Subject: Roll-in breaker for our 12 kV switchboards

We build metal-clad switchboards for factories and need our own withdrawable indoor vacuum circuit breaker: three poles, on a truck that one person racks in and out by hand. We expect 1,200 a year. It is a mid-priced product.

To IEC 62271-100: 12 kV (42 kV for a minute, 75 kV impulse), 50 Hz, 630 A, 20 kA broken and carried for 4 s, 50 kA peak made, 10,000 operations. Keep bare live metal 120 mm from earth and from other poles wherever only air parts them. The compartment has no fan and sheds 70 W.

Control is 220 V, AC or DC, over a 58-pole plug. The breaker must be ready to close again within 15 s, trip at 70 % voltage, and still work by hand with the supply dead. It must not rack while closed, nor close between its test and service positions. Our earthing switch may close only in the test position, and must then keep the truck from racking in.

Interfaces, in mm, with heights from the rails' running faces and depths from the locking slots, truck in test: side walls 660 apart, opening 645 high, to be closed within 20 at sides and top. Slots 9 wide, from 15 to 41 high. Fixed contacts 35 round, 210 apart, 277 and 552 high, their ends 875.5 deep; racking travel 200, against up to 900 N. Shutter rollers need side tracks 256 long and 118 high, starting 197.5 deep and 52 high. Sprung earth contact 30 wide, 70 left of centre, 340 deep, 12 high. The earthing switch's pusher travels with the truck, on its right, 115.5 deep and 26.5 high, and moves in 18.

Overall depth may be 800 in test, mass 130 kg for our lifting trolley.

Our own switchgear works will build it. Our gear hob can't cut throated wheels, and the deburring drum takes nothing longer than 300 mm.

The designer's answer:

**What the compartment leaves me**

The fixed contacts settle most of the layout. I count heights from the lowest point of the wheel flanges, 3 mm below the running faces, so the contact arms lie at 280 and 555. Two loads come straight from the ratings. At 50 kA peak, neighbouring poles push each other with 2 × 10⁻⁷ × 50,000² / 0.21 = 2.4 kN a metre, about 770 N on an arm 320 long. And 70 W over three poles at 630 A allows 59 µΩ a pole; I aim for 50.

The drive could sit under the poles or in front of them. Under them, the frame's floor is at 53 and the lower terminal's underside at 257. Take off 120 of clearance and 84 mm is left, while springs and charging gear want nearly 400. So the drive goes in front, in a welded steel box whose back wall ends at 143, and the poles' axes stand at 260.

Open interrupters on post insulators would be cheaper. At a pitch of 210, though, 120 of air leaves only 90 for the width of a terminal, and an interrupter of 80 leaves no room there for screws beside it. They would also need at least 43 mm more depth to stay 120 from the back wall. I put each interrupter in an epoxy tube instead. Its front band is 12 to 13 thick, which lets the nearest live metal inside, a bend of the foil link, stand 62 from the earthed wall. The tube is gelled under pressure on two cores that meet at the lower terminal, so its bore widens from a radius of 61 to 62.1 at the foot and 62.4 at the top. Spouts on the tube steady the arms against the 770 N.

The arms are extruded aluminium tube, 45 outside and 14 inside: 1,436 mm², 0.44 A/mm². Terminals are gravity die cast in A356 with 2° of draft, and milled only where the arms bear and on the face that lies against the tube's ribs. The narrowest conductor is the copper foil link below the moving contact, 40 × 6, at 2.6 A/mm². If no heat leaves it, 20 kA for 4 s takes it from 90 °C to about 325 °C. Each arm ends in a tulip of 24 stamped copper fingers under garter springs.

**Six kilonewtons, released by a finger**

A closed contact must not blow open. At 50 kA the repulsion is about 250 N × ln(22 / 0.8) = 830 N, for a disc of radius 22 touching on a spot of about 0.8. I set 2,000 N, from twelve disc springs a pole that start at 1,200 N when the contacts touch. The gap is 11 and the wipe 3.6. Three poles store 3 × 1,600 N × 3.6 mm = 17 J, and an opening spring going from 550 to 804 N over 34 mm takes another 23 J.

A magnetic actuator could deliver those 40 J with few parts. But in some 25 ms that is 1.6 kW, out of a capacitor that is empty when the supply is dead. A spring can be wound by hand. Mine goes from 970 to 2,010 N over 44 mm: 65 J, 1.6 times what it must fill. With losses I estimate 7 J left at the worst point of the stroke, which is not generous: if the test stand shows less, the closing spring needs thicker wire.

A cam drives one main shaft through a roller and two links. From there cranks of 28, links of 52 and level rockers of 74 each side lift the three pull rods. Closed, the contact springs act on the shaft at an effective 8 mm (49 N m) and the opening spring at 47 mm (38 N m). I take 90 N m, which is 1.8 kN on the latch at an arm of 50. No button moves that directly, so both latches rest on half-shafts, round bars cut away to the middle, which let go after about 10° of turn. An oil buffer stops the shaft on opening.

A 75 W motor charges the spring through spur gears 30:42 and a worm 36:1. The cam shaft turns at 170 / 1.4 / 36 = 3.4 rpm, so 190° take 9.4 s. The driving pawl may first idle up to 45° to its next notch, which makes 11.6 s. The motor gives 3 × 50.4 × 0.43 = 65 N m there, and the spring asks for 35. A one-way clutch lets a hand crank turn the worm while the motor stands.

A bronze wheel with a throat would suit this worm best, but the hob can't cut one. I use a plain helical wheel, nitrided like its worm, in MoS2 grease. They touch at a point, at an estimated 1,480 N/mm².

**A truck that refuses**

Racking uses a screw of 20 diameter and lead 10: twenty turns for 200 mm, and 900 N × 10 / 2π = 1.4 N m before friction. A lead of 4 would turn more lightly but need fifty turns. The front beam locks into the slots with sprung tongues and stays there, while the truck travels on the screw.

The screw also carries the interlocks. It has a square 22 long at the test position and one 10 long at service. While the breaker is closed, a sprung fork 6 thick sits over a square; the middle pole's rockers lift it by about 19 as the breaker opens. The earthing switch pushes in a slide 12 thick, which fits over the test square only. Anywhere else it meets a round screw, or a square that is too short. A feeler on a cam rail tips a gate in front of the closing trigger once the truck is about 1 mm away from either position. A relay stops the breaker from closing again on a standing command after a trip.

**Making 1,200 a year**

Frame and covers are laser-cut and bent sheet, which needs no tools of its own. Whatever is longer than 300 can't go into the drum: the frame's shell, floor, cheeks and mechanism plates, the tray, beam, guide bars, cam rail, earthing slide and earth shoe, the shield, side strips and front cover, the main shaft, racking screw and contact arms. Their edges are brushed by hand, and one left sharp would cut someone. Every piece brushed by hand therefore passes an edge check before zinc, tin, silver or paint: a cotton cloth is drawn along all its edges, and where it catches, the piece goes back to the brush. The bearing seats that must line up are bored after welding, since welding moves them. Cam and closing latch are investment cast, then hardened and ground in the bore. Link pins are headed, hardened and ground. Fascia, plug hood and flags are moulded, with draft. I buy the motor, limit and auxiliary switches, buffer, clutches, bearings, disc springs, foil links and plug insert. The interrupters are drawn as made in the works; whether it can braze them in vacuum has to be asked, or they must be bought.

The frame comes first, with the main shaft threaded through its levers. The charging gear then swings in from the open front as one unit, followed by latches, closing spring and motor. Poles are bolted down with interrupter and pull rod inside, and get their contact springs from below, then their rockers. Next come the arms, the truck, the shield, the plug with its loom, and last the front cover and the handles.

**Against the email**

- Walls, opening and slots: met. The truck is 652 wide and 682 over the tongues, whose blades are 8 thick and stand 16.7 to 40.5 high. The shield's top is 636 above the running faces. The widest gaps are 15 and 16, at the shield's top corners.
- Depth 800: met, 719.
- Contacts: met. They enter 20 after a travel of 200, and 900 N ask about 4 N m of the crank, friction included.
- Shutter tracks, earth contact, pusher: met. The tracks start 197.5 deep and 52 high, the slide's tail lies 115.5 deep and 26.5 high and moves 18, and the shoe runs 12 high. The earth shoe's flat is 238 long between its bends, for the 200 of travel. The shoe is 8 thick. At 4 its 120 mm² of copper would carry 20 kA for only about 1.2 s before it reached 300 °C, and a fault could leave the truck live. Lasting 4 s takes 120 × √(4 / 1.2) = 219 mm², and it has 240.
- Air clearance 120: met inside the breaker with 122, at the closed position, from the lower terminal at 257.5 to the pull rod's steel collar at 135.6. That is with new contacts: each millimetre of wear takes one off, so the pull rod has to be reset before 1.9 is worn away. Above the poles it isn't shown: the upper terminal, 574.5 above the running faces, lies open under the cap's vent slots, and a ceiling level with the 645 opening would be only 70 away. Its height has to be asked; under 694.5, the slots need a baffle.
- 42 kV and 75 kV, 20 kA, 50 kA peak, 70 W: to be tested.
- Control supply: met. Rectifiers take AC or DC, and the plug has 58 pins.
- Ready within 15 s: met at full voltage by calculation, 11.6 s on DC and about 13 s on AC, whose rectified mean is a tenth lower. At the 85 % of IEC 62271-1, AC gives 13 / 0.85 = 15.3 s: the motor's speed there has to be measured, and if it is too slow the spur gears must step down less.
- Trip at 70 % voltage: to be tested, on DC and on AC. With 0.18 wire the hot coil would get 0.30 A × 9,050 turns = 2,690 ampere-turns on DC; I estimate 19 N where 16 are needed. On AC the lower mean would use up that margin: 19 × 0.9² = 15.4 N. So both releases are wound with 7,330 turns of 0.20 wire, which fill the same spool. Even on AC that gives 0.9 × (0.20 / 0.18)² = 1.11 times those ampere-turns, and 19 × 1.11² = 23 N, at half as much current again.
- Dead supply: met only once there is a crank. The buttons close and trip by hand, and charging takes 19 to 24 turns at up to 35 / (36 × 0.43) = 2.3 N m. The loose cranks for charging and racking aren't in the model yet and have still to be drawn.
- Interlocks: missed in one case, otherwise met. If the breaker is closed within about 1 mm of either position with the screw's square askew, the truck can still be racked until the fork drops in, at most about 3 mm from the end. A second feeler, on the screw itself, must hold the closing gate until the square stands true to the fork. The model that follows doesn't have it. Its place and its link to the gate have still to be worked out: of the service square's length of 10 the fork takes 6, and at little more than 12 the earthing slide would fit over that square too.
- 10,000 operations: to be tested.
- 130 kg: estimated at 115, to be weighed.
- Price: not costed; parts and hours have still to be priced.

Weak spots remain. The wear of the hard worm pair is unproven. Contact speeds are estimates, to be set on the test stand. The truck can still be racked a little way with the breaker closed, in the one case above, and I won't release the design until the second feeler prevents that.

design.py (build123d, millimetres) builds the pieces and their assembly, and ends with product, the parts list, where each made piece names the folder of its shop programs. Its other words: bodies: what moves as one, the first standing still; joins: how the copies of a body hold; joints: a tree, each at 0 in the pose drawn; stops: copies that meet at the end of a range; loops: pins that close a linkage; couples: gears, screws, belts and cables; followers: pushed along until they touch; rolls: how it runs on the floor; springs: their two ends; order: each copy with the way it comes from, and how far; show: about six seconds of the product at work; along: threaded on before the wire is fixed; yearly: how many are made in a year; spec: the ratings, loads, sizes and flows of such a product; drives: what moves each axis; tools: tool points with their payload; harnesses: wires and cables with their ends, holds and runs, cut to length; fills: oil, gas, sand, potting or vacuum in a vessel, not drawn. Part 1 of 8:

FILE: design.py
"""Withdrawable indoor vacuum circuit breaker: 12 kV, 630 A, 20 kA, spring drive."""

from math import acos, atan2, cos, degrees, dist, radians, sin, tan

from build123d import *

# x runs across the poles, y from the front cover to the tulips. Pairs are (y, z) unless a comment says otherwise.

CUT = Mode.SUBTRACT


def polar(centre, radius, angle):
    return (centre[0] + radius * cos(radians(angle)), centre[1] + radius * sin(radians(angle)))


def heading(a, b):
    return degrees(atan2(b[1] - a[1], b[0] - a[0]))


def corner_angle(a, b, opposite):
    return degrees(acos((a * a + b * b - opposite * opposite) / (2 * a * b)))


def knee(a, reach_a, b, reach_b, side):
    """The pin that joins two links which turn about a and b."""
    return polar(a, reach_a, heading(a, b) + side * corner_angle(reach_a, dist(a, b), reach_b))


def shifted(places, by):
    return [(u + by[0], v + by[1]) for u, v in places]


O = (0, 0)
SIDES = (-1, 1)
RUN = 0.05  # off every shaft that turns in a reamed hole
PRESS = 0.04
SEAT = 0.01  # k5 on main shaft and worm under their ball bearings; twice that, N7, off the bores round these
END_PLAY = 0.25

# ---- Truck
TRAY_HALF, TRAY_LENGTH, TRAY_BOTTOM, TRAY_TOP, TRAY_T = 302, 404, 17, 50, 3
UNDER_TRAY = TRAY_TOP - TRAY_T
TRUCK_HALF, GUARD_LENGTH = 326, 36
WHEEL_Y, WHEEL_FLANGE_D, WHEEL_TREAD_D, WHEEL_W, AXLE_D = (27, 362), 46, 40, 19, 18
WHEEL_Z, WHEEL_BUSH = WHEEL_FLANGE_D / 2, (AXLE_D, 20, 15)  # bore, outside, length
BEAM_HALF, BEAM_DEPTH, BEAM_HEIGHT, BEAM_WALL, WELD_BEVEL = 304, 30, 35, 2.5, 1.8
BEAM_Y, BEAM_Z = -BEAM_DEPTH / 2, TRAY_BOTTOM + BEAM_HEIGHT / 2
GUSSET_HALF, GUSSET_Y, GUSSET_T = (150, 45), (-26, 34), 4  # under the beam's middle: at its front and at its back
SOCKET_D, BLOCK_SCREW_X, CRANK_HOLE_X = 26, 24, 46
RACK_TRAVEL, SCREW_D, SCREW_ROOT, SCREW_LEAD, SCREW_RELIEF, SCREW_END = 200, 20, 15, 10, (15, 27), 302  # left-hand trapezoidal thread
NUT_Y, NUT_LENGTH, NUT_HALF = SCREW_RELIEF[0], 40, 26  # more than a turn stays engaged while the nut bridges the test square
THREAD_START, THREAD_END = SCREW_RELIEF[0] + SCREW_LEAD / 2, NUT_Y + NUT_LENGTH + RACK_TRAVEL
COLLAR_D, COLLAR_LENGTH, COLLAR_PIN_D = (28, 21), NUT_Y, 6  # the nut meets one collar in the test position, the other in service
COLLAR_PINS = [y + COLLAR_LENGTH / 2 for y in (0, THREAD_END)]
LOCK_Y, LOCK_T, LOCK_W, LOCK_NECK, LOCK_STEM, LOCK_PLAY = 84, 6, 60, 14, 8, 0.6  # the fork that locks the screw while the breaker is closed
LOCK_FLATS = (22, 10)  # the test square takes fork and earthing slide; the service square is shorter than the slide is thick
LOCK_SQUARES = (LOCK_Y - 1, LOCK_Y - 3 + RACK_TRAVEL)  # where the screw's flats begin; the fork also drops in a quarter turn from either end
THREAD_SPANS = [(SCREW_RELIEF[1], LOCK_SQUARES[0]), (LOCK_SQUARES[0] + LOCK_FLATS[0], THREAD_END)]  # before and behind the test square
LOCK_SQUARE, LOCK_GAP = 10.5, 12.5  # a fork goes over the square within 12 degrees, or 0.33 of travel, either way
LOCK_AT, LOCK_TIP, LOCK_SHOULDER, LOCK_GUIDE_Z, LOCK_GUIDE_T = (0, LOCK_Y + LOCK_T / 2), 44, 76, 94, 4
LOCK_EAR_X, LOCK_POST_X, LOCK_EAR, LOCK_JUMP = 17, 23, 6, 1.5  # its ears lie on the noses of the middle pole's rockers
LOCK_STUDS = [(s * 26, 56) for s in SIDES]  # (x, y)
SLIDE_Y, SLIDE_Z, SLIDE_T, SLIDE_TAIL, SLIDE_TRAVEL = 98, 29.5, 12, 10, 18  # the slide that the cubicle's earthing switch pushes in
SLIDE_TIP, SLIDE_BOTTOM, SLIDE_GUIDE_X, SLIDE_SLOT = 12, 13, 192, (SLIDE_T + 0.5, SLIDE_TAIL + 0.5)
SCREW_GROOVE, NUT_GROOVE, THREAD_ANGLE, THREAD_PLAY, CRANK_SQUARE = 4.4, 4.6, 30, 0.25, 12  # width of the grooves at their floors
NECK_R, THREAD_CHAMFER = SCREW_ROOT / 2 - 0.1, 2.6  # at each neck the screw's thread ends in a chamfer to below its root
BLUNT_D, BLUNT_DEPTH, BLUNT_OFFSET, BLUNT_ANGLE = 12, 2, 5, 100  # a recess beside each mouth of the nut gives its thread a blunt start
BLUNT_STARTS = [(*polar(O, BLUNT_OFFSET, s * BLUNT_ANGLE), z) for s, z in zip(SIDES, (0, NUT_LENGTH))]  # (x, y, z)
THRUST_HALF, THRUST_FACE = 34, -10
SCREW_SEAT, SCREW_HEAD_D, SQUARE_CORNERS, SQUARE_SPAN = THRUST_FACE - 0.2, 24, 15.5, (-26, -14)
NUT_SCREWS = [(s * 19, NUT_Y + y) for s in SIDES for y in (7, 23)]  # (x, y)
HANDLE_X, HANDLE_SPAN, HANDLE_D, HANDLE_RISE, HANDLE_SUNK, HANDLE_LEAN, HANDLE_BEND = 259, 62, 8, 36, 13, 15, 12
HANDLE_Y, HANDLE_WEB, HANDLE_THREAD, HANDLE_SCREW_HOLE, HANDLE_COUNTERBORE = -3, 8, 12, 4.8, 8  # each leg is screwed on from below, through an ISO 273 coarse hole
HANDLE_SOCKET = (HANDLE_D + 1, HANDLE_D + 0.1)  # slots: their length takes up the span of the bent legs, their sides bear the pull
TONGUE_TIP, TONGUE_ROOT, TONGUE_TRAVEL = 341, 214, 16
BAR_X, BAR_W, BAR_T, BAR_Z, BAR_END = 139, 30, 6, BEAM_Z, 305  # guide bars
BAR_SLOT, BAR_GUIDE_Y, BAR_GUIDE_T = (BAR_W + 1, BAR_T + 0.5), 82, 6  # each runs in the tray's front flange and in a guide behind it
TONGUE_SEATS = (BAR_X + BAR_W / 2 - 3, TONGUE_ROOT + 4)  # x of the spring's ends: on a tab of the bar, in a pocket of the tongue
POSITION_Y, SWITCH_LIFT, SWITCH_STROKE = (25, 62), 3, 4.5  # the test and the service switch; each changes over 1.5 from its free end
TONGUE_BLADE, FILLING_PLAY, FILLING_EDGE = 8, 0.4, 1.5
TONGUE_SHOULDER = BEAM_HALF - 3 - HANDLE_X  # from the handle's middle
TONGUE_ROD_D, TONGUE_ROD_AT, TONGUE_ROD_TIP, TONGUE_ROD_THREAD = 4, (-8.5, 11), 10, 8  # from the beam's middle; the left one lies below it
TONGUE_ROD_HOLE = (TONGUE_ROD_D + 0.5, THRUST_HALF - TONGUE_ROD_TIP + TONGUE_TRAVEL + 2)  # in the thrust block: diameter and depth
CATCH_X, CATCH_D, CATCH_STEP_D, CATCH_NECK_D, CATCH_THROW, CATCH_POCKET = 272, 13, 10, 5, 4.5, 9  # the catches that lock the handles
GATE_X, FEELER_Y, RAIL_T, RAIL_BOTTOM, RAIL_TOP, RAIL_LIFT, RAIL_RAMP, RAIL_TANG = 70, 85, 4, 22, 37.5, 3.5, 45, (26, 35)  # cam rail
EARTH_X, EARTH_W, EARTH_T, EARTH_FLAT, EARTH_RAMP, EARTH_BOTTOM = -70, 30, 8, (100, 346), 18, 15
EARTH_BOLTS = [(EARTH_X, y) for y in (60, 385)]  # (x, y)
FRAME_BOLTS = [(s * 265, y) for y in (75, 385) for s in SIDES]  # (x, y)

# ---- Frame and covers
FRAME_HALF, CHEEK_T, SHELL_T = 302, 4, 3
INNER_HALF = FRAME_HALF - CHEEK_T
FRAME_FRONT, FRAME_TOP, WALL_BACK, DECK_Z, DECK_END, FRAME_END = 4, 454.5, 143, 125, 366, 400
WALL_Y, FLOOR_Z, CEILING = WALL_BACK - SHELL_T, TRAY_TOP + SHELL_T, FRAME_TOP - SHELL_T
SLOPE_TOP_Z, SLOPE_FOOT_Y = 232, 187
LIFT_HOLE, LIFT_HOLE_D, EARTH_SCREW = (111, 423), 30, (80, 99)
PLATE_X, PLATE_T, PLATE_FRONT = 100, 6, 9  # inner faces of the mechanism plates
PLATE_OUT = PLATE_X + PLATE_T
BOSS_D, BOSS_W, BOSS_LIP, CAM_BOSS_X = 56, 16, 3, 92  # seats of the 6005 bearings
HOUSING_EAR, HOUSING_EAR_R, HOUSING_TURNS = 34, 5.5, (125, 35)  # two screws hold each housing; the way of the left and the right one's ears
LUG_REACH, LUG_FOOT, RIB_X, RIB_T = 76, 100, 22, 4
DECK_HOLE_D, RIB_NOTCH = 52, (40, 7)  # room for the rod tail's collar: in the deck; width and depth in each rib
BRIDGE_Y, BRIDGE_Z = WALL_Y - PLATE_T, (218, 345)
POCKET_AT, POCKET_SIZE, POCKET_DEPTH, POCKET_T = (88, 400), 50, 24, 2  # behind each lifting hole
CAP_HOLE_D, WASHER_T = 47.5, 2.5
REAMER_HOLE_D, PULLER_HOLE_D = 11, 7  # in the cheeks
COVER_HALF, COVER_BOTTOM, COVER_T, COVER_SIDE, COVER_LAP = 304, 53, 1.5, 46, 14
COVER_TOP = FRAME_TOP + COVER_T
COVER_SCREWS = [(s * 284, 67) for s in SIDES]  # (x, z)
SHIELD_HALF, SHIELD_TOP, SHIELD_Y, SHIELD_T, SHIELD_FOOT = 319, 639, 60, 2, 28
SHIELD_SCREWS = [(x, SHIELD_Y + 17) for x in (-250, 50, 250)]  # (x, y)
STRIP_FRONT, STRIP_BOTTOM, STRIP_TOP = 12, 52, 632
STRIP_SCREWS, STANDOFF_D = [(36, 444), (40, 118), (26, 118)], 7.1
STRIP_HOLE, STRIP_HOLE_D = (22, 444), 4
CHANNEL_Y, CHANNEL_LENGTH, CHANNEL_Z, CHANNEL_HEIGHT, CHANNEL_LIP, CHANNEL_T = 180, 256, 55, 118, 18, 3
CHANNEL_BOLTS = [(261, 85), (323, 85)]
FASCIA_HALF, FASCIA_BOTTOM, FASCIA_TOP, FASCIA_DEPTH, FASCIA_WALL = 155, 104, 454, 12, 2.5
FASCIA_SCREWS = [(s * 143, z) for s in SIDES for z in (118, 436)]  # (x, z)
BUTTON_X, BUTTON_Z, BUTTON_SIZE, BUTTON_FACE, BUTTON_COLLAR, BUTTON_STROKE = 83, 291, 24, -7, 6, 10
GUIDE_Y, GUIDE_T, PUSH_ROD_D, PUSH_ROD_SEAT, PUSH_ROD_Y = BUTTON_COLLAR + 2 + BUTTON_STROKE, 4, 6, 5.9, BUTTON_FACE + 4
GUIDE_SCREWS = [(GUIDE_Y + 13, BUTTON_Z + s * 6) for s in SIDES]
PORT_Z, PORT_D = 392, 20
FLAG_AT, CHARGE_AT, COUNTER_AT, FLAG_WINDOW = (-66, 170), (33.5, 340), (-122, 170), (20, 12)  # (x, z) of the three windows; width and height
WINDOWS = [FLAG_AT, CHARGE_AT, COUNTER_AT]
PANE, PANE_T = (FLAG_WINDOW[0] + 3, FLAG_WINDOW[1] + 3), 1
DRAFT = 1

# ---- Poles; y is measured from the pole's axis
POLE_PITCH, POLE_Y, POLE_R, POLE_BORE_R, POLE_TOP, CAP_R, CAP_T = 210, 260, 70, 61, 602, 71, 3
POLE_X = (-POLE_PITCH, 0, POLE_PITCH)
CORE_DRAFT, POLE_FOOT_R, POLE_MOUTH_R = 0.3, 62.1, 62.4  # the bore widens both ways from the lower terminal
CAP_SKIRT, CAP_PLAY, CAP_RIBS, CAP_CRUSH = 10, 0.4, 12, 0.2  # crush ribs hold the cap in the cast bore
SHED_Z, SHED_PITCH, SHEDS, SHED_R = 168, 18, 4, 75
SPINE_W, SPINE_RISE, SPINE_Z, SPINE_BEAD_Z, SPINE_BEAD_D = 48, 4, (245, 568), 530, 12  # the raised band down the front of each tube
ARM_Z = (280, 555)
SPOUT_R, SPOUT_KNEE, SPOUT_END, SPOUT_END_R, SPOUT_SOCKET = 44, 105, 148, 31, 110
SPOUT_BORE_R, SLEEVE_ROOT_R, SLEEVE_COLLAR = 28, 24.5, 8  # only the sleeve's collar touches the spout, so creepage from the lower arm to the deck is 240
FOOT_BOLTS = [(a * 51, b * 51) for a in SIDES for b in SIDES]  # (x, y)
LEDGE_X, LEDGE_Z = 52, (353, 535)  # two ribs in the bore carry the terminals, 228 of creepage above the deck
INSERT_D, INSERT_LENGTH, ANCHOR_D, COVE_D, COVE_DEPTH = 12, 20, 16, 6, 1  # of what is cast into resin
TERMINAL_FACE, TERMINAL_BACK, LOWER_T, UPPER_T, TERMINAL_DRAFT = 54, 27, 12, 16, 2
ARM_D, ARM_BORE, ARM_LENGTH, CONTACT_D = 45, 14, 320, 35  # the tulip takes the fixed contact 35 of a 630 A cubicle
SLEEVE_D, BELL_D, BELL_BORE, SLEEVE_BORE = 52, 83, 71, ARM_D - 1  # the sleeve is stretched on
FINGERS, FINGER_T, FINGER_BACK_R, FINGER_TIP, SPIDER_T, SPIDER_PIN_R, SPIDER_PIN_HOLE = 24, 3, 31, 44, 2.5, 12.5, 3 - 2 * SEAT
GARTER_D, GARTER_AT = 5, (-8, 0, 29, 37)  # from the arm's end
RING_Y, RING_BORE, RING_FLOOR = 18, CONTACT_D + 8, 24  # the tulip's front ring stands ahead of the garters' middle, and leaves 4 round the contact; radius of its slots' floors
ARM_END = TERMINAL_FACE + ARM_LENGTH

# ---- Vacuum interrupter
GAP = 11
BOTTLE_R, CERAMIC_BORE_R, CERAMIC_LENGTH, END_CAP_H, END_CAP_T, SCREEN_T, NECK_D = 40, 34, 72, 12.5, 1.5, 1, 34
GUIDE_FLANGE, GUIDE_SPIGOT_D, SPIGOT_EDGE, GUIDE_PEG_X, GUIDE_PEG_D, SCREEN_LENGTHS = 6, 32, 0.8, 21, 4, (13, 41)  # end shield, vapour shield
BOTTLE_Z = LEDGE_Z[0] + GUIDE_FLANGE
BOTTLE_MID = BOTTLE_Z + END_CAP_H + CERAMIC_LENGTH + 2 * SCREEN_T
BOTTLE_TOP = 2 * BOTTLE_MID - BOTTLE_Z
STEM_D, STEM_FLAT, STEM_FLAT_LENGTH, STEM_HOLE, DISC_D, DISC_T, FIXED_FACE_Z = 25, 11, 85, 43, 44, 8, 456
STEM_SPANNER, STEM_SPANNER_SPAN = 21, (2, 22)  # two flats inside the flexible link's loop
STEM_BUSH_D, STEM_BUSH_SPAN = 16, (1, 27)  # from the moving stem's end
DISC_SPIGOT, DISC_RECESS, DISC_SLOTS, DISC_SLOT_AT, DISC_SLOT_W = (12, 3), (16, 1), 4, 14, 3  # diameter and depth
BELLOWS_D, BELLOWS_LENGTH, BELLOWS_Z = (35, 44), 60, BOTTLE_Z + END_CAP_T
FLEX_W, FLEX_T, FLEX_HEIGHT, FLEX_BEND_Y = 40, 6, 44, -33
FLEX_BOLTS = [(s * 11, -25) for s in SIDES]  # (x, y)
FLEX_Z = LEDGE_Z[0] - LOWER_T - FLEX_HEIGHT
STEM_Z = FLEX_Z + FLEX_T

# ---- Main shaft and pole linkage but for the shaft's caps
MAIN, MAIN_D, JOURNAL_D, SWING = (111, 151), 30, 25, 40
MAIN_SHOULDER = INNER_HALF - BOSS_W + BOSS_LIP
HUB_R, EYE_R, PIN_D, LINK_T, LINK_SPACER_D, ROCKER_T = 22.5, 11, 10, 5, 16, 6
PIN_HEAD = (14, 3)
CRANK_R, CRANK_W, CRANK_OPEN, LINK_LENGTH = 28, 20, 220, 52
PIVOT, ROCKER_ARM = (186, 78), 74
CRANK_PIN = polar(MAIN, CRANK_R, CRANK_OPEN)
ROCKER_PIN = knee(PIVOT, ROCKER_ARM, CRANK_PIN, LINK_LENGTH, 1)
ROCKER_PIN_CLOSED = knee(PIVOT, ROCKER_ARM, polar(MAIN, CRANK_R, CRANK_OPEN + SWING), LINK_LENGTH, 1)
CUP_Z, CUP_Z_CLOSED = (PIVOT[1] + (POLE_Y - PIVOT[0]) * tan(radians(heading(pin, PIVOT))) for pin in (ROCKER_PIN, ROCKER_PIN_CLOSED))
NOSE_AT, NOSE_R = (-99, 18), 5  # of the middle pole's rockers, from the pivot
NOSE, NOSE_CLOSED = (polar(PIVOT, dist(O, NOSE_AT), heading(pin, PIVOT) + heading(O, NOSE_AT)) for pin in (ROCKER_PIN, ROCKER_PIN_CLOSED))
STROKE, LOCK_DROP = CUP_Z_CLOSED - CUP_Z, NOSE[1] - NOSE_CLOSED[1]
WIPE = STROKE - GAP
LINK_X = CRANK_W / 2 + END_PLAY + LINK_T / 2
ROCKER_X = LINK_X + LINK_T / 2 + END_PLAY + ROCKER_T / 2
CUP_SEAT, STACK_LENGTH, STACK_DISCS, TAIL_D, TAIL_COLLAR, STUD_FREE = 22, 28, 12, 20, 5, 17
CUP_BOTTOM, TAIL_END, TAIL_SHOULDER, TAIL_SLOT = -10, -20, -6.5, (-1.2, 6)  # from the cup's pin
TAIL_THREAD_D, TAIL_PITCH, TAIL_THREAD, TAIL_COLLAR_D, TAIL_LEAD_IN = 17, 1, 12, 42, 1
STUD_RUN_OUT, STUD_TIP, TAIL_TOP = 3, STUD_FREE + FLEX_T + 20, CUP_SEAT + STACK_LENGTH + TAIL_COLLAR
ROD_Z = CUP_Z + TAIL_TOP
ROD_LENGTH = FLEX_Z - STUD_FREE - ROD_Z

# ---- Spring mechanism
WORM_MODULE, WORM_PITCH_D, WHEEL_TEETH, WORM_WHEEL_W, WORM_LENGTH = 2.5, 30, 36, 20, 44
WORM_CENTRES = (WORM_PITCH_D + WORM_MODULE * WHEEL_TEETH) / 2
CAM = (60, PORT_Z - WORM_CENTRES)
CAM_X, CAM_W, CAM_HUB, CAM_PIN_AT = -45, 12, 36, 29
WORM_BEARING_Y, CASE_HALF, CASE_BOSS, CASE_HUB, CASE_BUSH_D, CASE_BUSH_W, MAIN_BUSH_D = 33, 49, 8, 20, 28, 8, 34
WORM_NECK_D, WORM_BACKLASH, WHEEL_BACKLASH, SPUR_BACKLASH = 17, 0.2, 0.15, 0.15
WORM_FRONT, CLAW_RAMP, CLAW_LAND = 3 - FASCIA_DEPTH - CAM[0], 30, 1.5  # from the worm's middle; the hand crank's claw
CASE_HOLES = [(s * 40, z) for z in (88, -46) for s in SIDES]  # from the cam shaft
CASE_STAY, *CASE_SCREWS = [(CAM[0] + y, CAM[1] + z) for y, z in CASE_HOLES]
STAY_D = (13, 22)  # at the case and at the plate
SPUR_MODULE, GEAR_TEETH, PINION_TEETH, SPUR_Y, SPUR_W, MOTOR_ANGLE = 1.5, 42, 30, 116, 16, 153
MOTOR_AT = polar((0, PORT_Z), SPUR_MODULE * (GEAR_TEETH + PINION_TEETH) / 2, MOTOR_ANGLE)  # (x, z)
MOTOR_FACE, MOTOR_D, MOTOR_END, MOTOR_SHAFT_D, MOTOR_AXIS, MOTOR_BRACKET_T = 108, 62, -142, 10, (-28, -19), 3
MOTOR_SCREWS = [polar(O, 20, a) for a in (60, 180, 300)]  # (x, z) from the output shaft
MOTOR_BOLTS, MOTOR_SHIFT = [(127, 400), (127, 432)], 2.5  # each way in slots: the gears are meshed on a 0.15 strip before the bolts are tightened
MOTOR_BAY = (116, 386)  # ahead of and above this corner the left plate is open: two bolts free the motor, and it comes out forward with bracket and pinion
LEVER_R, LEVER_W, LEVER_OPEN, FORK_GAP, ROLLER_R, ROLLER_W = 50, 25, 160, 14, 12, 13.5
LEVER_PIN, LEVER_PIN_CLOSED = polar(MAIN, LEVER_R, LEVER_OPEN), polar(MAIN, LEVER_R, LEVER_OPEN + SWING)
FOLLOWER, FOLLOWER_R, COUPLER_LENGTH, COUPLER_WAIST = (116, 285), 58, 134, 14
FORK_ROOTS, SPRING_POCKET_D = ((28, FORK_GAP / 2), (14, 3.5)), 9.5  # root and corner radius: of the drive lever, of the cam follower
CAM_ROLLER = knee(FOLLOWER, FOLLOWER_R, LEVER_PIN, COUPLER_LENGTH, -1)
CAM_ROLLER_CLOSED = knee(FOLLOWER, FOLLOWER_R, LEVER_PIN_CLOSED, COUPLER_LENGTH, -1)
FOLLOWER_SWING = (heading(FOLLOWER, CAM_ROLLER_CLOSED) - heading(FOLLOWER, CAM_ROLLER)) % 360
COUPLER_X = LEVER_W / 2 + END_PLAY + LINK_T / 2
CAM_BASE_R, CAM_TOP_R = dist(CAM, CAM_ROLLER) - ROLLER_R, dist(CAM, CAM_ROLLER_CLOSED) - ROLLER_R
CAM_RISE_FROM, CAM_RISE_TO, CAM_TIP = 70, -55, -71
CHARGED, CLOSED = 190, 336  # turn of the cam shaft: latched past dead centre; at the top of the cam
THROW, THROW_PIN_D, CLOSING_X, OPENING_X, BUFFER_X = 22, 14, 139, -242, -BAR_X
EYE_T, OPENING_HEAD, ROD_SPIGOT, ROD_LENGTHS, ROD_THREADS = 12, 28, (8, 12), (203, 232), (23, 70)  # spring rods: closing, opening
STRUT_NUT_GAP = 2  # a nut keeps the closing spring on its rod; it is backed off this far once the strut is pinned in
CAM_KEY, CLUTCH_KEY, WORM_KEY, MOTOR_KEY = (8, 7, 20, 4), (8, 5, 14, 3.8), (4, 4, 8, 2.5), (3, 1.2)  # DIN 6885: width, height, length, depth in the shaft; width, rise
CAM_CLUTCH, WORM_CLUTCH, CLUTCH_KEYWAY, HUB_D = (JOURNAL_D, 52, 15), (12, 32, 10), 2, 34  # bore, outside, width
CARRIER_D, CARRIER_W, CARRIER_HUB_D, WHEEL_RECESS_D, WHEEL_NOTCHES = 64, 12, 37, 75, 8
PAWL_R, PAWL_LENGTH, PAWL_T, PAWL_HEEL_D, PAWL_TIP_R, PAWL_SWING, PAWL_PLAY, PAWL_SPRING_AT = 24, 24, 6, 9, 2, 22, 0.3, 15
PAWL_WALL, PAWL_LIP, NOTCH_FACE, NOTCH_CORNER = PAWL_T / 2 + PAWL_PLAY, 10, PAWL_LENGTH + 0.1, PAWL_TIP_R + 0.2  # of the pawl's room in carrier and wheel, from its heel
LIFTER_AT, LIFTER_D, LIFTER_LENGTH, LIFTER_X = (0, -32.5), 6, 16, CARRIER_W / 2 + 0.7  # from the cam shaft
PAWL_ANGLE = heading(O, LIFTER_AT) + 39 - CHARGED  # the lifting pins have drawn the pawl out 4 degrees before the shaft is latched
BACKSTOP_X, BACKSTOP_ANCHOR, BACKSTOP_SLEEVE, SPRAG_D = -143, (21, 353), (10.5, 20, 45), 36
SEAT_D, SEAT_H, SEAT_GAP, SPIGOT_D, SPRING_ROD_D, SPRING_PLATE_T, ROD_HEAD = 65, 20, 66, 42, 12, 6, 50
CAM_SHAFT_D, HOUSING_PLAY = JOURNAL_D - SEAT, 0.03  # g6, so the bearings slide on by hand, as their housings do into the plates
TRUNNION_LENGTH, THROW_PIN_DEPTH, HUB_BORE, CRANK_BOSS = 16, 19, CAM_SHAFT_D + 0.04, (29.5, 5.5)
LATCH_WHEEL_R, LATCH_HUB, LATCH_HUB_BLEND, CLOSE_TIP_LAND = 47, 16, 2, 5  # closing latch; the land in degrees
ROD_BUSH, LATCH_BUSH, TRIP_BUSH, NEEDLE_BEARING = (16, 18, 12), (20, 23, 20), (16, 18, 8), (PIN_D, 14, 12)  # bore, outside, length
CLOSING_SEAT, OPENING_SEAT = (CAM[0], FLOOR_Z + LUG_REACH), (WALL_Y - LUG_REACH, 232)
OPENING_TILT = heading(LEVER_PIN, OPENING_SEAT) - 90
# Coil springs: wire, outside diameter, active coils, free length, fitted length
CLOSING_SPRING = (7.5, 59, 10, 200, CAM[1] + THROW - ROD_HEAD - SPRING_PLATE_T - CLOSING_SEAT[1] - SEAT_H / 2)  # 970 to 2010 N, 65 J
OPENING_SPRING = (5.5, 54, 11, 194, 120)  # 550 to 800 N, 23 J; on the open stop 26 N m, against 18 from vacuum, bellows, fork spring and weight
RESET_SPRING = (0.8, 9, 8, 30, 26)
LATCH_SPRING = (2.2, 13, 15, 66, 52)  # 177 N at rest
PROP_SPRING = (0.8, 6, 20, 50, 33)  # 17 to 30 N
PAWL_SPRING = (0.5, 5, 6, 15, 12)
TONGUE_SPRING = (1.6, 20, 9, 85, TONGUE_SEATS[1] - TONGUE_SEATS[0])
SLIDE_SEAT = SLIDE_GUIDE_X + BAR_GUIDE_T
SLIDE_PIN_X = SLIDE_SEAT + TONGUE_SPRING[4] + 2
FORK_SPRING = (1.2, 19, 6, 54, LOCK_GUIDE_Z - LOCK_SHOULDER)  # 22 N raised, 10 N locking
CATCH_SPRING = (0.8, 9, 5, 24, 15)
PLUNGER_SPRING = (0.8, 18, 4, 25, 17)
SPINDLE_D, TRIGGER_W, TRIGGER_FACE = 16, 12, 8  # half-shafts and the follower's axle
HALF_LEAN, HALF_TURN = 17, 22  # a half-shaft's edge covers 1.3 of its latch and lets go after 10 degrees; a coil turns it 13, a button 18
CLOSE_SHAFT, TRIP_SHAFT, LATCH = (116, 322), (32, 260), (39, 204)
TRIGGER_ARM = BUTTON_Z - TRIP_SHAFT[1]
CLOSE_LATCH_X, LATCH_T, PEDESTAL_W = 44, 12, 12
LATCH_AXLE_D, LATCH_W, LATCH_KICK, LATCH_TUBE = LATCH_BUSH[0], LATCH_BUSH[2], 15, (21, 24)
AXLE_COLLAR_D, AXLE_DOWEL = 36, (0, -14)  # from the latch axle
LATCH_STEM_D, LATCH_STEM, LATCH_STEM_THREAD = 6, 79, 12
TAIL_FACES, TAIL_SPRING_Z = (-18, -2), 26  # from the latch axle, as are the prop's places
PROP_AT, PROP_T, PROP_EYE_R, PROP_SHOULDER, PROP_SEAT, PROP_POCKET_D = (2.5, -27), 10, 10, 10.5, (-18, -25), 7
PEDESTALS = [(CAM_X + (LEVER_W + PEDESTAL_W) / 2 + END_PLAY, FOLLOWER[1]), (36, CLOSE_SHAFT[1])]  # (x, z)
RESET_Y, TRIP_RESET_Z, CLOSE_RESET_Z = 45, 300, 302  # y: floor of the trip trigger's spring pocket
WALL_BOLTS = [(-BUTTON_X, TRIP_RESET_Z), (CAM_X, LATCH[1] + TAIL_SPRING_Z)]  # (x, z)
COIL_SIZE, COIL_LENGTH, COIL_REACH, COIL_STROKE = 39, 68, 11, 7  # the two releases; lengths count from the trip striker's tip
COIL_HOLES = [(-11, 37), (11, 65)]  # across and along the yoke's back, where the winding leaves room for the screws' ends
YOKE_T, YOKE_SEAT_D, CORE_RIVET, CORE_END = 2.5, 9, (10.5, 1), 38
PLUNGER_D, POLE_FACE_R, POLE_CONE, AIR_GAP, STRIKER_D, STRIKER_THREAD = 13, (3.2, 6.3), 60, 0.5, 5, (4, 9)
BOBBIN_SIZE, BOBBIN_HUB, BOBBIN_FLANGES, BOBBIN_KEY, WINDING_D = 31.4, 1.5, (3.2, 1.6), 3, (16, 30.6)
WRAP_T = 0.4  # with 1.3 of air it parts the winding from the earthed yoke
CLOSE_COIL_LIFT = 20  # clears the cam shaft's bearing
COIL_TURNS, COIL_WIRE, COIL_OHMS = 7330, 0.2, 299
COIL_X, COIL_BACK, CORE_FRONT = PLATE_X - COIL_SIZE / 2, COIL_REACH + COIL_LENGTH, COIL_REACH - CORE_RIVET[1]
BOBBIN_ENDS = (COIL_REACH + YOKE_T, COIL_BACK - YOKE_T - 0.2)
WINDING_ENDS = (BOBBIN_ENDS[0] + BOBBIN_HUB + BOBBIN_FLANGES[0], BOBBIN_ENDS[1] - BOBBIN_HUB - BOBBIN_FLANGES[1])
CONE_APEX = CORE_END - POLE_FACE_R[1] / tan(radians(POLE_CONE / 2))
PLUNGER_NOSE = CONE_APEX + COIL_STROKE + AIR_GAP + POLE_FACE_R[0] / tan(radians(POLE_CONE / 2))
CLOSE_COIL_TIP = (CLOSE_SHAFT[0] - TRIGGER_ARM, CLOSE_SHAFT[1] + TRIGGER_FACE)
TRIP_COIL_TIP = (TRIP_SHAFT[0] + TRIGGER_FACE, TRIP_SHAFT[1] - TRIGGER_ARM)
CLOSE_COIL_SCREWS = shifted(COIL_HOLES, (CLOSE_COIL_TIP[0], CLOSE_COIL_TIP[1] + CLOSE_COIL_LIFT))
TRIP_COIL_SCREWS = shifted([hole[::-1] for hole in COIL_HOLES], TRIP_COIL_TIP)
BUFFER_Z, BUFFER_STROKE, BUFFER_LENGTH, BUFFER_ROD, BUFFER_SHELF, SHELF_T = LEVER_PIN[1] + ROLLER_R, 20, 87, 42, 196, 12
BUFFER_Y, BUFFER_CAP = (LEVER_PIN[0] + MAIN[0] - LEVER_R) / 2, (12, 8)  # on the middle of the roller's arc; the striker cap passes between the lever's cheeks
FLAG_W, FLAG_R, FLAG_FIELD, FLAG_SCREW_X, FLAG_SCREW_ANGLE, FLAG_SADDLE = FLAG_WINDOW[0] + 1, MAIN[0] - 4, 8.6, 8.5, -25, 18  # a field's height in degrees
FLAG_X = FLAG_AT[0] - FLAG_W / 2
CHARGE_R, CHARGE_WEB, CHARGE_SCREW_R = 41, 2.5, 29
CHARGE_FIELDS = ((100, 210), (322, 362))  # discharged and charged, in degrees round the cam shaft
GATE_T, GATE_CRANK, GATE_PIN_D, GATE_PIN_LENGTH, GATE_PIN_ARM = 4, 79, 5, 26, (-22, 1)
GATE_FALL, GATE_TIP, GATE_GAP, GATE_PLAY = -3, 4.5, 0.6, 1.2  # turn of the reclosing gate and of the closing gate; the pin's room over their rims and in their slots
RECLOSING_GATE_X, CLOSING_GATE_X = (GATE_X + s * (GATE_T + END_PLAY) / 2 for s in SIDES)
GATES_W, GATE_TOE_R, GATE_TOE_LEAD = 2 * GATE_T + END_PLAY, 6, 3.5
FEELER_D, FEELER_BALL, FEELER_TIP, FEELER_TOP, FEELER_GUIDE_TOP, NOTCH_PLAY = 12, 5, RAIL_TOP - RAIL_LIFT, 105, 82, 0.1
FEELER_TAP, FEELER_TOMMY, FEELER_NUT, FEELER_HEAD = 15, (3, 19), 4, FEELER_TOP + 6  # its M8 tappet bolt; the hole for a tommy bar, and how far below the top

# ---- Control gear
AUX, AUX_CRANK_X, AUX_LENGTH = (MAIN[0], MAIN[1] + COUPLER_LENGTH), 262.5, 72
AUX_X = AUX_CRANK_X - CRANK_W / 2 - 5 - AUX_LENGTH / 2
AUX_WAFER, AUX_WAFERS = 50, [14 * k for k in range(-2, 3)]
AUX_SCREWS = [(0, s * 33) for s in SIDES]  # (x, z) from the switch's middle
LIMIT_CAM_R, LIMIT_BORE, LIMIT_WEB, LIMIT_EDGE, SWITCH_W, SWITCH_REACH, SWITCH_BACK = 26, JOURNAL_D + 0.25, -14, 3.5, 22, 6, 26
SWITCH_HOLES = [(SWITCH_REACH + 11, s * 11) for s in SIDES]  # along the plunger from its tip, and across
LIMIT_TIP = (CAM[0] + LIMIT_CAM_R, CAM[1])
LIMIT_SCREWS = [(LIMIT_TIP[0] + a, LIMIT_TIP[1] + b) for a, b in SWITCH_HOLES]
POSITION_TIPS = [(BAR_X + BAR_W / 2 - SWITCH_LIFT, y) for y in POSITION_Y]  # (x, y)
POSITION_SCREWS = [(x + a, y + b) for x, y in POSITION_TIPS for a, b in SWITCH_HOLES]
BOARD_AT, BOARD_SIZE, BOARD_T, BOARD_STANDOFF = (215, 364), (130, 70), 1.6, 10  # (x, z)
BOARD_HOLES = [(a * (BOARD_SIZE[0] / 2 - 6), b * (BOARD_SIZE[1] / 2 - 6)) for a in SIDES for b in SIDES]
FUSE_PEG = (-14.75, 26)  # under the middle of the fuse holder
RECTIFIER, RECTIFIER_AT = (28.5, 11), [(x, 420) for x in (135, 170, 205)]  # side and height; (x, z) for motor, closing coil and trip coil
COUNTER, COUNTER_LENGTH, COUNTER_SIZE, COUNTER_FACE, COUNTER_FOOT = (22, COUNTER_AT[1]), 32, 30, 3, 2  # its shaft; its case
COUNTER_ARM, COUNTER_ARM_R, COUNTER_ARM_X = 58, 3, (-142.5, -139.5)
COUNTER_SCREWS = [(19, COUNTER[1] + s * 21) for s in SIDES]
COUNTER_OPEN, COUNTER_CLOSED = (heading(COUNTER, pin) - 90 + degrees(acos((ROLLER_R + COUNTER_ARM_R) / dist(COUNTER, pin))) for pin in (LEVER_PIN, LEVER_PIN_CLOSED))
UNIT_STUDS = shifted(AUX_SCREWS, (AUX_X, AUX[1]))

# ---- Wiring
CONTROL_VOLTS = 220
TAB, WIDE_TAB, TAB_SHANK = (4.8, 0.8, 7), (6.3, 0.8, 10), 7  # blade terminals to DIN 46244: width, thickness, length
# Each unit's blades: their axis, root and way, and their places by terminal mark
SWITCH_TABS = ("X", SWITCH_BACK, 1, {f"{row}{mark}": (y, z) for row, z in ((1, 6), (2, 16)) for mark, y in ((2, -9), (1, 0), (4, 9))})
AUX_TABS = ("Y", -AUX_WAFER / 2, -1, {f"{wafer}{mark}": (x, 25 - 10 * mark) for wafer, x in enumerate(AUX_WAFERS, 1) for mark in (1, 2, 3, 4)})
COIL_TABS = ("Y", COIL_SIZE / 2 + 1.5, 1, {mark: (x, WINDING_ENDS[0] - BOBBIN_FLANGES[0] / 2) for mark, x in (("A1", -6), ("A2", 6))})
RECTIFIER_TABS = ("Z", RECTIFIER[1], 1, {"AC1": (-8, 8), "P": (8, 8), "N": (-8, -8), "AC2": (8, -8)})
MOTOR_TABS = ("X", MOTOR_END, -1, {mark: (MOTOR_AXIS[0] + y, MOTOR_AXIS[1]) for mark, y in (("A1", -6), ("A2", 6))})
WIRE_HOLE_D, ROOF_HOLE_D, FLOOR_HOLE_D, GROMMET_WALL, GROMMET_LIP, MOUNT_SIZE, MOUNT_HIGH = 18, 26, 15, 3, 1.5, 19, 5
LOOM_Y, BYPASS_Y = 38, 62  # the loom runs in the first plane under the roof and down the right cheek, and in the second behind its own entry
PLATE_WIRE_HOLES, COIL_WIRE_HOLE, TRUCK_WIRE_HOLE = [(124, 358), (BYPASS_Y, 438)], (77, 275), (278, LOOM_Y)  # left and right; the last is (x, y)
ROOF_MOUNTS = {"entry": (220, LOOM_Y), "right plate": (150, BYPASS_Y), "close coil": (68, BYPASS_Y)}  # (x, y)
BRANCH_MOUNTS = {"close branch": (35, 102)}  # also under the roof
BRIDGE_MOUNTS = {"gear case": (0, 334), "closing cam": (-50, 334)}  # (x, z); the loom passes below the motor's gears and leaves its way out free
WALL_MOUNTS, DROP_MOUNT = {"motor switch": (-150, 358), "motor": (-215, 372)}, (46, 380)  # (x, z)
CHEEK_MOUNTS = {"board": 390, "switch": 290, "earth": 150, "floor": 95}  # z
TRAY_MOUNTS = {"truck": (243, 44)}  # (x, y)
PLATE_MOUNTS = {"trip coil": (126, 255)}  # outside the left plate

# ---- Control plug; (x, up) in the leaning plane of the hose
HOSE_AT, HOSE_LEAN, HOSE_D, HOSE_ROOT_D, HOSE_BORE, HOSE_PITCH = (33, 470), 8, 28.5, 25.5, 23, 6
ELBOW_MOUTH, ELBOW_X, ELBOW_W, ELBOW_WALL, HOSE_SOCKET = 98, 132, 37, 2, 12
HOSE_ENTRY, HOSE_LIP_D, HOSE_LIP_T = (12.9, 14.5), HOSE_ROOT_D + 1, 1.8  # into elbow and hood, where a lip snaps into a groove of the hose
ELBOW_SCREWS = [(ELBOW_X + 26, HOSE_AT[0] + s * 11) for s in SIDES]  # (x, y)
HOSE_TURN_X, HOSE_BENDS, HOSE_TAIL = -182, ((95, 68), (33, 120), (120, 6)), 83  # radius and angle of each bend
HOSE_SLOPE = HOSE_BENDS[0][1] + HOSE_BENDS[1][1] - 180
PLUG_TILT = HOSE_SLOPE + HOSE_BENDS[2][1]
HOSE_KNEE = polar((HOSE_TURN_X, HOSE_BENDS[0][0]), HOSE_BENDS[0][0] - HOSE_BENDS[1][0], 270 - HOSE_BENDS[0][1])
HOSE_CREST = polar(HOSE_KNEE, HOSE_BENDS[1][0], 90 - HOSE_SLOPE)
HOSE_SAG = polar(polar(HOSE_CREST, HOSE_TAIL, -HOSE_SLOPE), -HOSE_BENDS[2][0], 90 - HOSE_SLOPE)
HOSE_END = polar(polar(HOSE_SAG, HOSE_BENDS[2][0], 90 - PLUG_TILT), HOSE_SOCKET, -PLUG_TILT)
HOOD_FROM, HOOD_TO, HOOD_TOP, HOOD_RIM, HOOD_W, HOOD_WALL = 6, 144, 18, -43, 44, 2.5  # from the hose's end
LID_FROM, LID_SEAM, LID_GAP = HOOD_FROM + 10, HOOD_TOP - 5, 0.4
PLUG_PIVOT, PLUG_PIVOT_D, PLUG_LEVER_T, PLUG_BRIDGE, PLUG_SWING = (98, -11), 8, 2.8, 44, 100.8
PEG_D, PEG_DROP, PEG_PLAY = 8, 24, 0.3  # the socket's side pegs, and how far below the lever's pivot they are drawn home
TRACK_CREST, TRACK_FALL = 15, 1  # the lever shuts past centre: degrees from each track's crest to its end, and how far it falls away there
SKIRT_TOP, SKIRT_STEP, LEVER_STEP, LEVER_STEP_DEPTH = -24, 0.8, [(22, -33), (80, 38)], 1.5
HOOD_KEYS, HOOD_KEY = (48, 68), (2, 3)  # two ribs inside one wall: their places; width and height
INSERT_TOP, INSERT_T, INSERT_LEG, PLUG_PIN = -21, 8, 18, (2.5, 9)
INSERT_SCREWS = [(x, s * (HOOD_W / 2 - 8)) for x in (HOOD_FROM + 16, HOOD_TO - 16) for s in SIDES]
PLUG_POLES = [((HOOD_FROM + HOOD_TO) / 2 + 7.5 * (k - (count - 1) / 2), 6.6 * (row - 2)) for row, count in enumerate((12, 11, 12, 11, 12)) for k in range(count)]


# ======== Features. Each adds to the part being built, or cuts it. Across X a point is (y, z), across Y (x, z), across Z (x, y).

WAYS = {"X": (1, 0, 0), "Y": (0, 1, 0), "Z": (0, 0, 1)}


def across(axis, at):
    return {"X": Plane.YZ.offset(at), "Y": Plane.XZ.offset(-at), "Z": Plane.XY.offset(at)}[axis]


def outline(points):
    """A polygon; a third number rounds that corner."""
    if sum(a[0] * b[1] - b[0] * a[1] for a, b in zip(points, [*points[1:], points[0]])) < 0:
        points = points[::-1]
    corners = []
    for before, p, after in zip([points[-1], *points], points, [*points[1:], points[0]]):
        back, on, r = heading(p, before), heading(p, after), p[2] if len(p) > 2 else 0
        half = ((on - back + 180) % 360 - 180) / 2
        leg, crown = r / tan(radians(abs(half))), r / sin(radians(abs(half))) - r
        corners.append((polar(p, leg, back), polar(p, crown, back + half), polar(p, leg, on)))
    arcs = [Edge.make_three_point_arc(*corner) for corner in corners if dist(corner[0], corner[2]) > 1e-6]
    lines = [Edge.make_line(a[2], b[0]) for a, b in zip(corners, [*corners[1:], corners[0]]) if dist(a[2], b[0]) > 1e-6]
    with BuildSketch() as sketch:
        make_face(arcs + lines)
    return sketch.sketch


def oblong(u0, u1, v0, v1, r=0):
    return outline([(u0, v0, r), (u1, v0, r), (u1, v1, r), (u0, v1, r)])


def window(at, width, height, r=0):
    return oblong(at[0] - width / 2, at[0] + width / 2, at[1] - height / 2, at[1] + height / 2, r)


def lobe(a, ra, b, rb):
    """Two circles and the tangents between them: a link, a lever or a slot."""
    way, spread = heading(a, b), degrees(acos((ra - rb) / dist(a, b)))
    with BuildSketch() as sketch:
        with BuildLine():
            back = ThreePointArc(polar(a, ra, way + spread), polar(a, ra, way + 180), polar(a, ra, way - spread))
            nose = ThreePointArc(polar(b, rb, way - spread), polar(b, rb, way), polar(b, rb, way + spread))
            Line(back @ 1, nose @ 0)
            Line(nose @ 1, back @ 0)
        make_face()
    return sketch.sketch


def sector(inner, outer, start, end):
    """Part of a ring about the origin, between two angles."""
    with BuildSketch() as sketch:
        with BuildLine():
            near, far = CenterArc(O, inner, start, end - start), CenterArc(O, outer, start, end - start)
            Line(near @ 0, far @ 0)
            Line(near @ 1, far @ 1)
        make_face()
    return sketch.sketch


def hexagon(flats):
    return outline([polar(O, flats / 2 / cos(radians(30)), 60 * k) for k in range(6)])


def folded(path, t, r=None):
    """The section of a bent sheet: path is one face, the metal lies to its left, r is the inside radius."""
    r, near, far = r or t, [], []
    ways = [heading(a, b) for a, b in zip(path, path[1:])]
    for p, before, after in zip(path, [ways[0], *ways], [*ways, ways[-1]]):
        turn = (after - before + 180) % 360 - 180
        radii = (0, 0) if not turn else (r + t, r) if turn > 0 else (r, r + t)
        near.append((*p, radii[0]))
        far.append((*polar(p, t / cos(radians(turn / 2)), before + turn / 2 + 90), radii[1]))
    return outline(near + far[::-1])

def teeth(module, count, backlash):
    """An involute wheel, 20 degrees, with a tooth on its first axis."""
    pitch = module * count / 2
    base, root, tip = pitch * cos(radians(20)), pitch - 1.25 * module, pitch + module
    involute = lambda r: degrees(tan(acos(base / r)) - acos(base / r))
    half = lambda r: 90 / count - degrees(backlash / 2 / pitch) + involute(pitch) - involute(max(r, base))
    radii = [root + (tip - root) * k / 4 for k in range(5)]
    with BuildLine() as tooth:
        Spline(*[polar(O, r, -half(r)) for r in radii])
        ThreePointArc(polar(O, tip, -half(tip)), (tip, 0), polar(O, tip, half(tip)))
        Spline(*[polar(O, r, half(r)) for r in radii[::-1]])
        ThreePointArc(polar(O, root, half(root)), polar(O, root, 180 / count), polar(O, root, 360 / count - half(root)))
    with BuildSketch() as sketch:
        make_face([edge.rotate(Axis.Z, 360 * k / count) for k in range(count) for edge in tooth.edges()])
    return sketch.sketch


def pad(axis, sketch, start, end, mode=Mode.ADD, draft=0):
    """The sketch extruded along an axis; with draft it narrows toward the end."""
    way = Vector(WAYS[axis]) * (1 if end > start else -1)
    face = (across(axis, start) * sketch).face()
    extrude(face if face.normal_at().dot(way) > 0 else -face, abs(end - start), taper=draft, mode=mode)


def rounds(axis, places, d, start, end, mode=Mode.ADD):
    with BuildSketch(across(axis, start)) as sketch:
        with Locations(*places):
            Circle(d / 2)
    extrude(sketch.sketch, end - start, dir=WAYS[axis], mode=mode)


def holes(axis, places, d, start=-700, end=700):
    rounds(axis, places, d, start, end, CUT)


def turned(axis, section, mode=Mode.ADD, at=(0, 0, 0)):
    """A section of (radius, length) revolved about an axis."""
    radial, normal = {"X": ((0, 1, 0), (0, 0, -1)), "Y": ((1, 0, 0), (0, 0, 1)), "Z": ((1, 0, 0), (0, -1, 0))}[axis]
    sketch = outline(section) if isinstance(section, list) else section
    revolve(Plane(at, radial, normal) * sketch, Axis(at, WAYS[axis]), mode=mode)


def ring(axis, outside, bore, start, end, mode=Mode.ADD):
    turned(axis, oblong(bore / 2, outside / 2, start, end), mode)


def bar(axis, d, start, end, edge=0.5):
    turned(axis, [(0, start), (d / 2 - edge, start), (d / 2, start + edge), (d / 2, end - edge), (d / 2 - edge, end), (0, end)])


def level_edges(part, axis, at):
    """The edges that lie in a plane across an axis."""
    plane = across(axis, at)
    return part.edges().filter_by(plane).filter_by(lambda edge: abs(plane.to_local_coords(edge.center()).Z) < 0.01)


def cross_hole(x, angle, d, length=70):
    """A pin's hole through a shaft or hub on the X axis."""
    with Locations(Location((x, 0, 0), (angle - 90, 0, 0))):
        Cylinder(d / 2, length, mode=CUT)


def clip_groove(x, way, size, axis="X"):
    """For a DIN 6799 clip whose inner face is at x."""
    ring(axis, 30, size, x, x + way * (CLIPS[size][1] + 0.05), CUT)


def helical_groove(section, lead, start, turns, left=False):
    """A thread's groove about Z; section is (radius, length) about the groove's middle, which crosses +x at start."""
    with BuildLine():
        path = Helix(lead, lead, section[0][0], lefthand=left)
    groove = sweep(Plane.XZ * outline(section), path, is_frenet=True, mode=Mode.PRIVATE)
    for first in (0, 1):
        add([Pos(0, 0, start + k * lead) * groove for k in range(first, turns, 2)], mode=CUT, clean=False)


def tabs(axis, root, way, places, blade=TAB):
    for place in places.values():
        pad(axis, window(place, *blade[:2]), root, root + way * blade[2])


# ======== Standard parts

HEXAGONS = {4: (7, 2.8, 3.2), 5: (8, 3.5, 4.7), 6: (10, 4, 5.2), 8: (13, 5.3, 6.8), 10: (16, 6.4, 8.4), 12: (18, 7.5, 10.8), 20: (30, 12.5, 18)}  # flats, head, nut
CAP_HEADS = {3: 5.5, 4: 7, 5: 8.5, 6: 10, 8: 13}
PAN_HEADS = {3: (5.6, 2.4), 3.5: (7, 2.6), 4: (8, 3.1), 5: (9.5, 3.7), 6: (12, 4.6)}
WASHERS = {4: (4.3, 9, 1), 8: (8.4, 18, 2), 10: (10.5, 23, WASHER_T), 12: (13, 29, 3)}  # DIN 6796, pressed flat
PLAIN_WASHERS = {4: (4.3, 9, 0.8), 6: (6.4, 12, 1.6), 8: (8.4, 16, 1.6)}  # ISO 7089
TOOTHED_WASHERS = {5: (5.3, 10, 0.6), 6: (6.4, 11, 0.7)}  # DIN 6798 A, pressed flat; they bite through the paint
FLANGE_HEADS = {6: (14.2, 1.1, 6.6), 8: (18, 1.2, 8.1), 10: (22.3, 1.5, 9.2)}  # DIN 6921: flange, its rim, head; the flange's teeth bite through the paint
LOCK_NUTS = {4: 5, 6: 7, 10: 11.4, 12: 14.4}  # height over the nylon ring
WIPE_NUT = (28, 8.7, 4, 2)  # GUK 17 x 1: outside, height, width and depth of its four slots
WELD_NUT = (14, 6.5, 10.5)  # DIN 929, M8: flats, height, hole in the sheet
CLIPS = {3.2: (7, 0.6), 8: (16, 1), 9: (18.5, 1.1), 12: (23, 1.3)}  # by groove: outside, thickness
CIRCLIP = (23.9, 30, 1.2)  # DIN 471, 25: groove, outside, thickness
CLINCH_HOLE = 8.7  # M6
BEARINGS = {6005: (25, 32, 47, 12), 6201: (12, 18.4, 32, 10)}  # bore, between the rings, outside, width


def make_hex_bolt(d, length):
    with BuildPart() as part:
        pad("Z", hexagon(HEXAGONS[d][0]), 0, HEXAGONS[d][1])
        rounds("Z", [O], d, -length, 0)
    return part.part


def make_flange_bolt(d, length):
    flange, rim, high = FLANGE_HEADS[d]
    with BuildPart() as part:
        turned("Z", [(0, -length), (d / 2, -length), (d / 2, 0), (flange / 2, 0), (flange / 2, rim), (d / 2, 2 * rim), (0, 2 * rim)])
        pad("Z", hexagon(HEXAGONS[d][0]), rim, high)
    return part.part


def make_cap_screw(d, length):
    with BuildPart() as part:
        turned("Z", [(0, -length), (d / 2, -length), (d / 2, 0), (CAP_HEADS[d] / 2, 0), (CAP_HEADS[d] / 2, d, d / 10), (0, d)])
        pad("Z", hexagon(0.8 * d), d / 2, d, CUT)
    return part.part


def make_pan_screw(d, length):
    head, high = PAN_HEADS[d]
    with BuildPart() as part:
        turned("Z", [(0, -length), (d / 2, -length), (d / 2, 0), (head / 2, 0), (head / 2, high, 0.6 * high), (0, high)])
        for size in ((d, d / 5), (d / 5, d)):
            pad("Z", window(O, *size), high / 2, high, CUT)
    return part.part


def make_nut(d, height=None):
    with BuildPart() as part:
        pad("Z", hexagon(HEXAGONS[d][0]), 0, height or HEXAGONS[d][2])
        holes("Z", [O], d)
    return part.part


def make_lock_nut(d):
    flats, _, high = HEXAGONS[d]
    with BuildPart() as part:
        pad("Z", hexagon(flats), 0, high)
        turned("Z", [(0, high), (0.47 * flats, high), (0.47 * flats, LOCK_NUTS[d], d / 8), (0, LOCK_NUTS[d])])
        holes("Z", [O], d)
    return part.part


def make_wipe_nut():
    """Holds the contact spring's preload. It is turned from below, through the tray, to set the wipe."""
    outside, high, wide, deep = WIPE_NUT
    with BuildPart() as part:
        turned("Z", [(TAIL_THREAD_D / 2, 0), (outside / 2, 0, 1), (outside / 2, high, 2), (TAIL_THREAD_D / 2, high)])
        with BuildSketch():
            with PolarLocations(outside / 2, 4):
                Rectangle(2 * deep, wide)
        extrude(amount=high, mode=CUT)
    return part.part


def make_weld_nut():
    flats, high, hole = WELD_NUT
    with BuildPart() as part:
        pad("Z", hexagon(flats), 0, high)
        rounds("Z", [O], hole - 0.1, -0.9, 0)
        holes("Z", [O], 8)
    return part.part


def make_sleeve(bore, outside, length):
    with BuildPart() as part:
        ring("Z", outside, bore, 0, length)
    return part.part


def make_bush(bore, outside, length):
    """ISO 3547: it is oversize, and closes to its bore in an H7 seat of its nominal size."""
    return make_sleeve(bore, outside + PRESS, length)


def make_dowel(d, length, start=0):
    with BuildPart() as part:
        bar("Z", d, start, start + length, 0.4)
    return part.part


def make_trunnion():
    """ISO 8735: an M6 screw draws it out."""
    with BuildPart() as part:
        bar("Z", PIN_D, 0, TRUNNION_LENGTH, 0.4)
        holes("Z", [O], 5, 0, 10)
    return part.part


def make_spring_pin(d, length):
    """ISO 8752, as it sits in its hole."""
    r = (d + PRESS) / 2
    with BuildPart() as part:
        turned("Z", [(0.3 * d, 0), (r - 0.3, 0), (r, 1), (r, length - 1), (r - 0.3, length), (0.3 * d, length)])
        pad("Z", oblong(0, d, -0.25, 0.25), 0, length, CUT)
    return part.part


def make_key(sizes):
    """Along Z, standing on y = 0."""
    wide, high, long, _ = sizes
    with BuildPart() as part:
        pad("Y", window(O, wide, long, wide / 2), 0, high)
    return part.part


def make_clutch(sizes, key, start=0, end=None):
    """A one-way sprag clutch, keyed on both rings toward +y, or its ring between two diameters."""
    bore, outside, wide = sizes
    with BuildPart() as part:
        ring("Z", end or outside, start or bore, -wide / 2, wide / 2)
        keyway(key[0], bore / 2 - key[3] + key[1])
        pad("Y", window(O, key[0], key[2], key[0] / 2), outside / 2 - CLUTCH_KEYWAY, outside, CUT)
    return part.part


def keyway(wide, key_top):
    """Through a hub on the Z axis, toward +y."""
    pad("Z", oblong(-wide / 2, wide / 2, 0, key_top + 0.2), -50, 50, CUT)
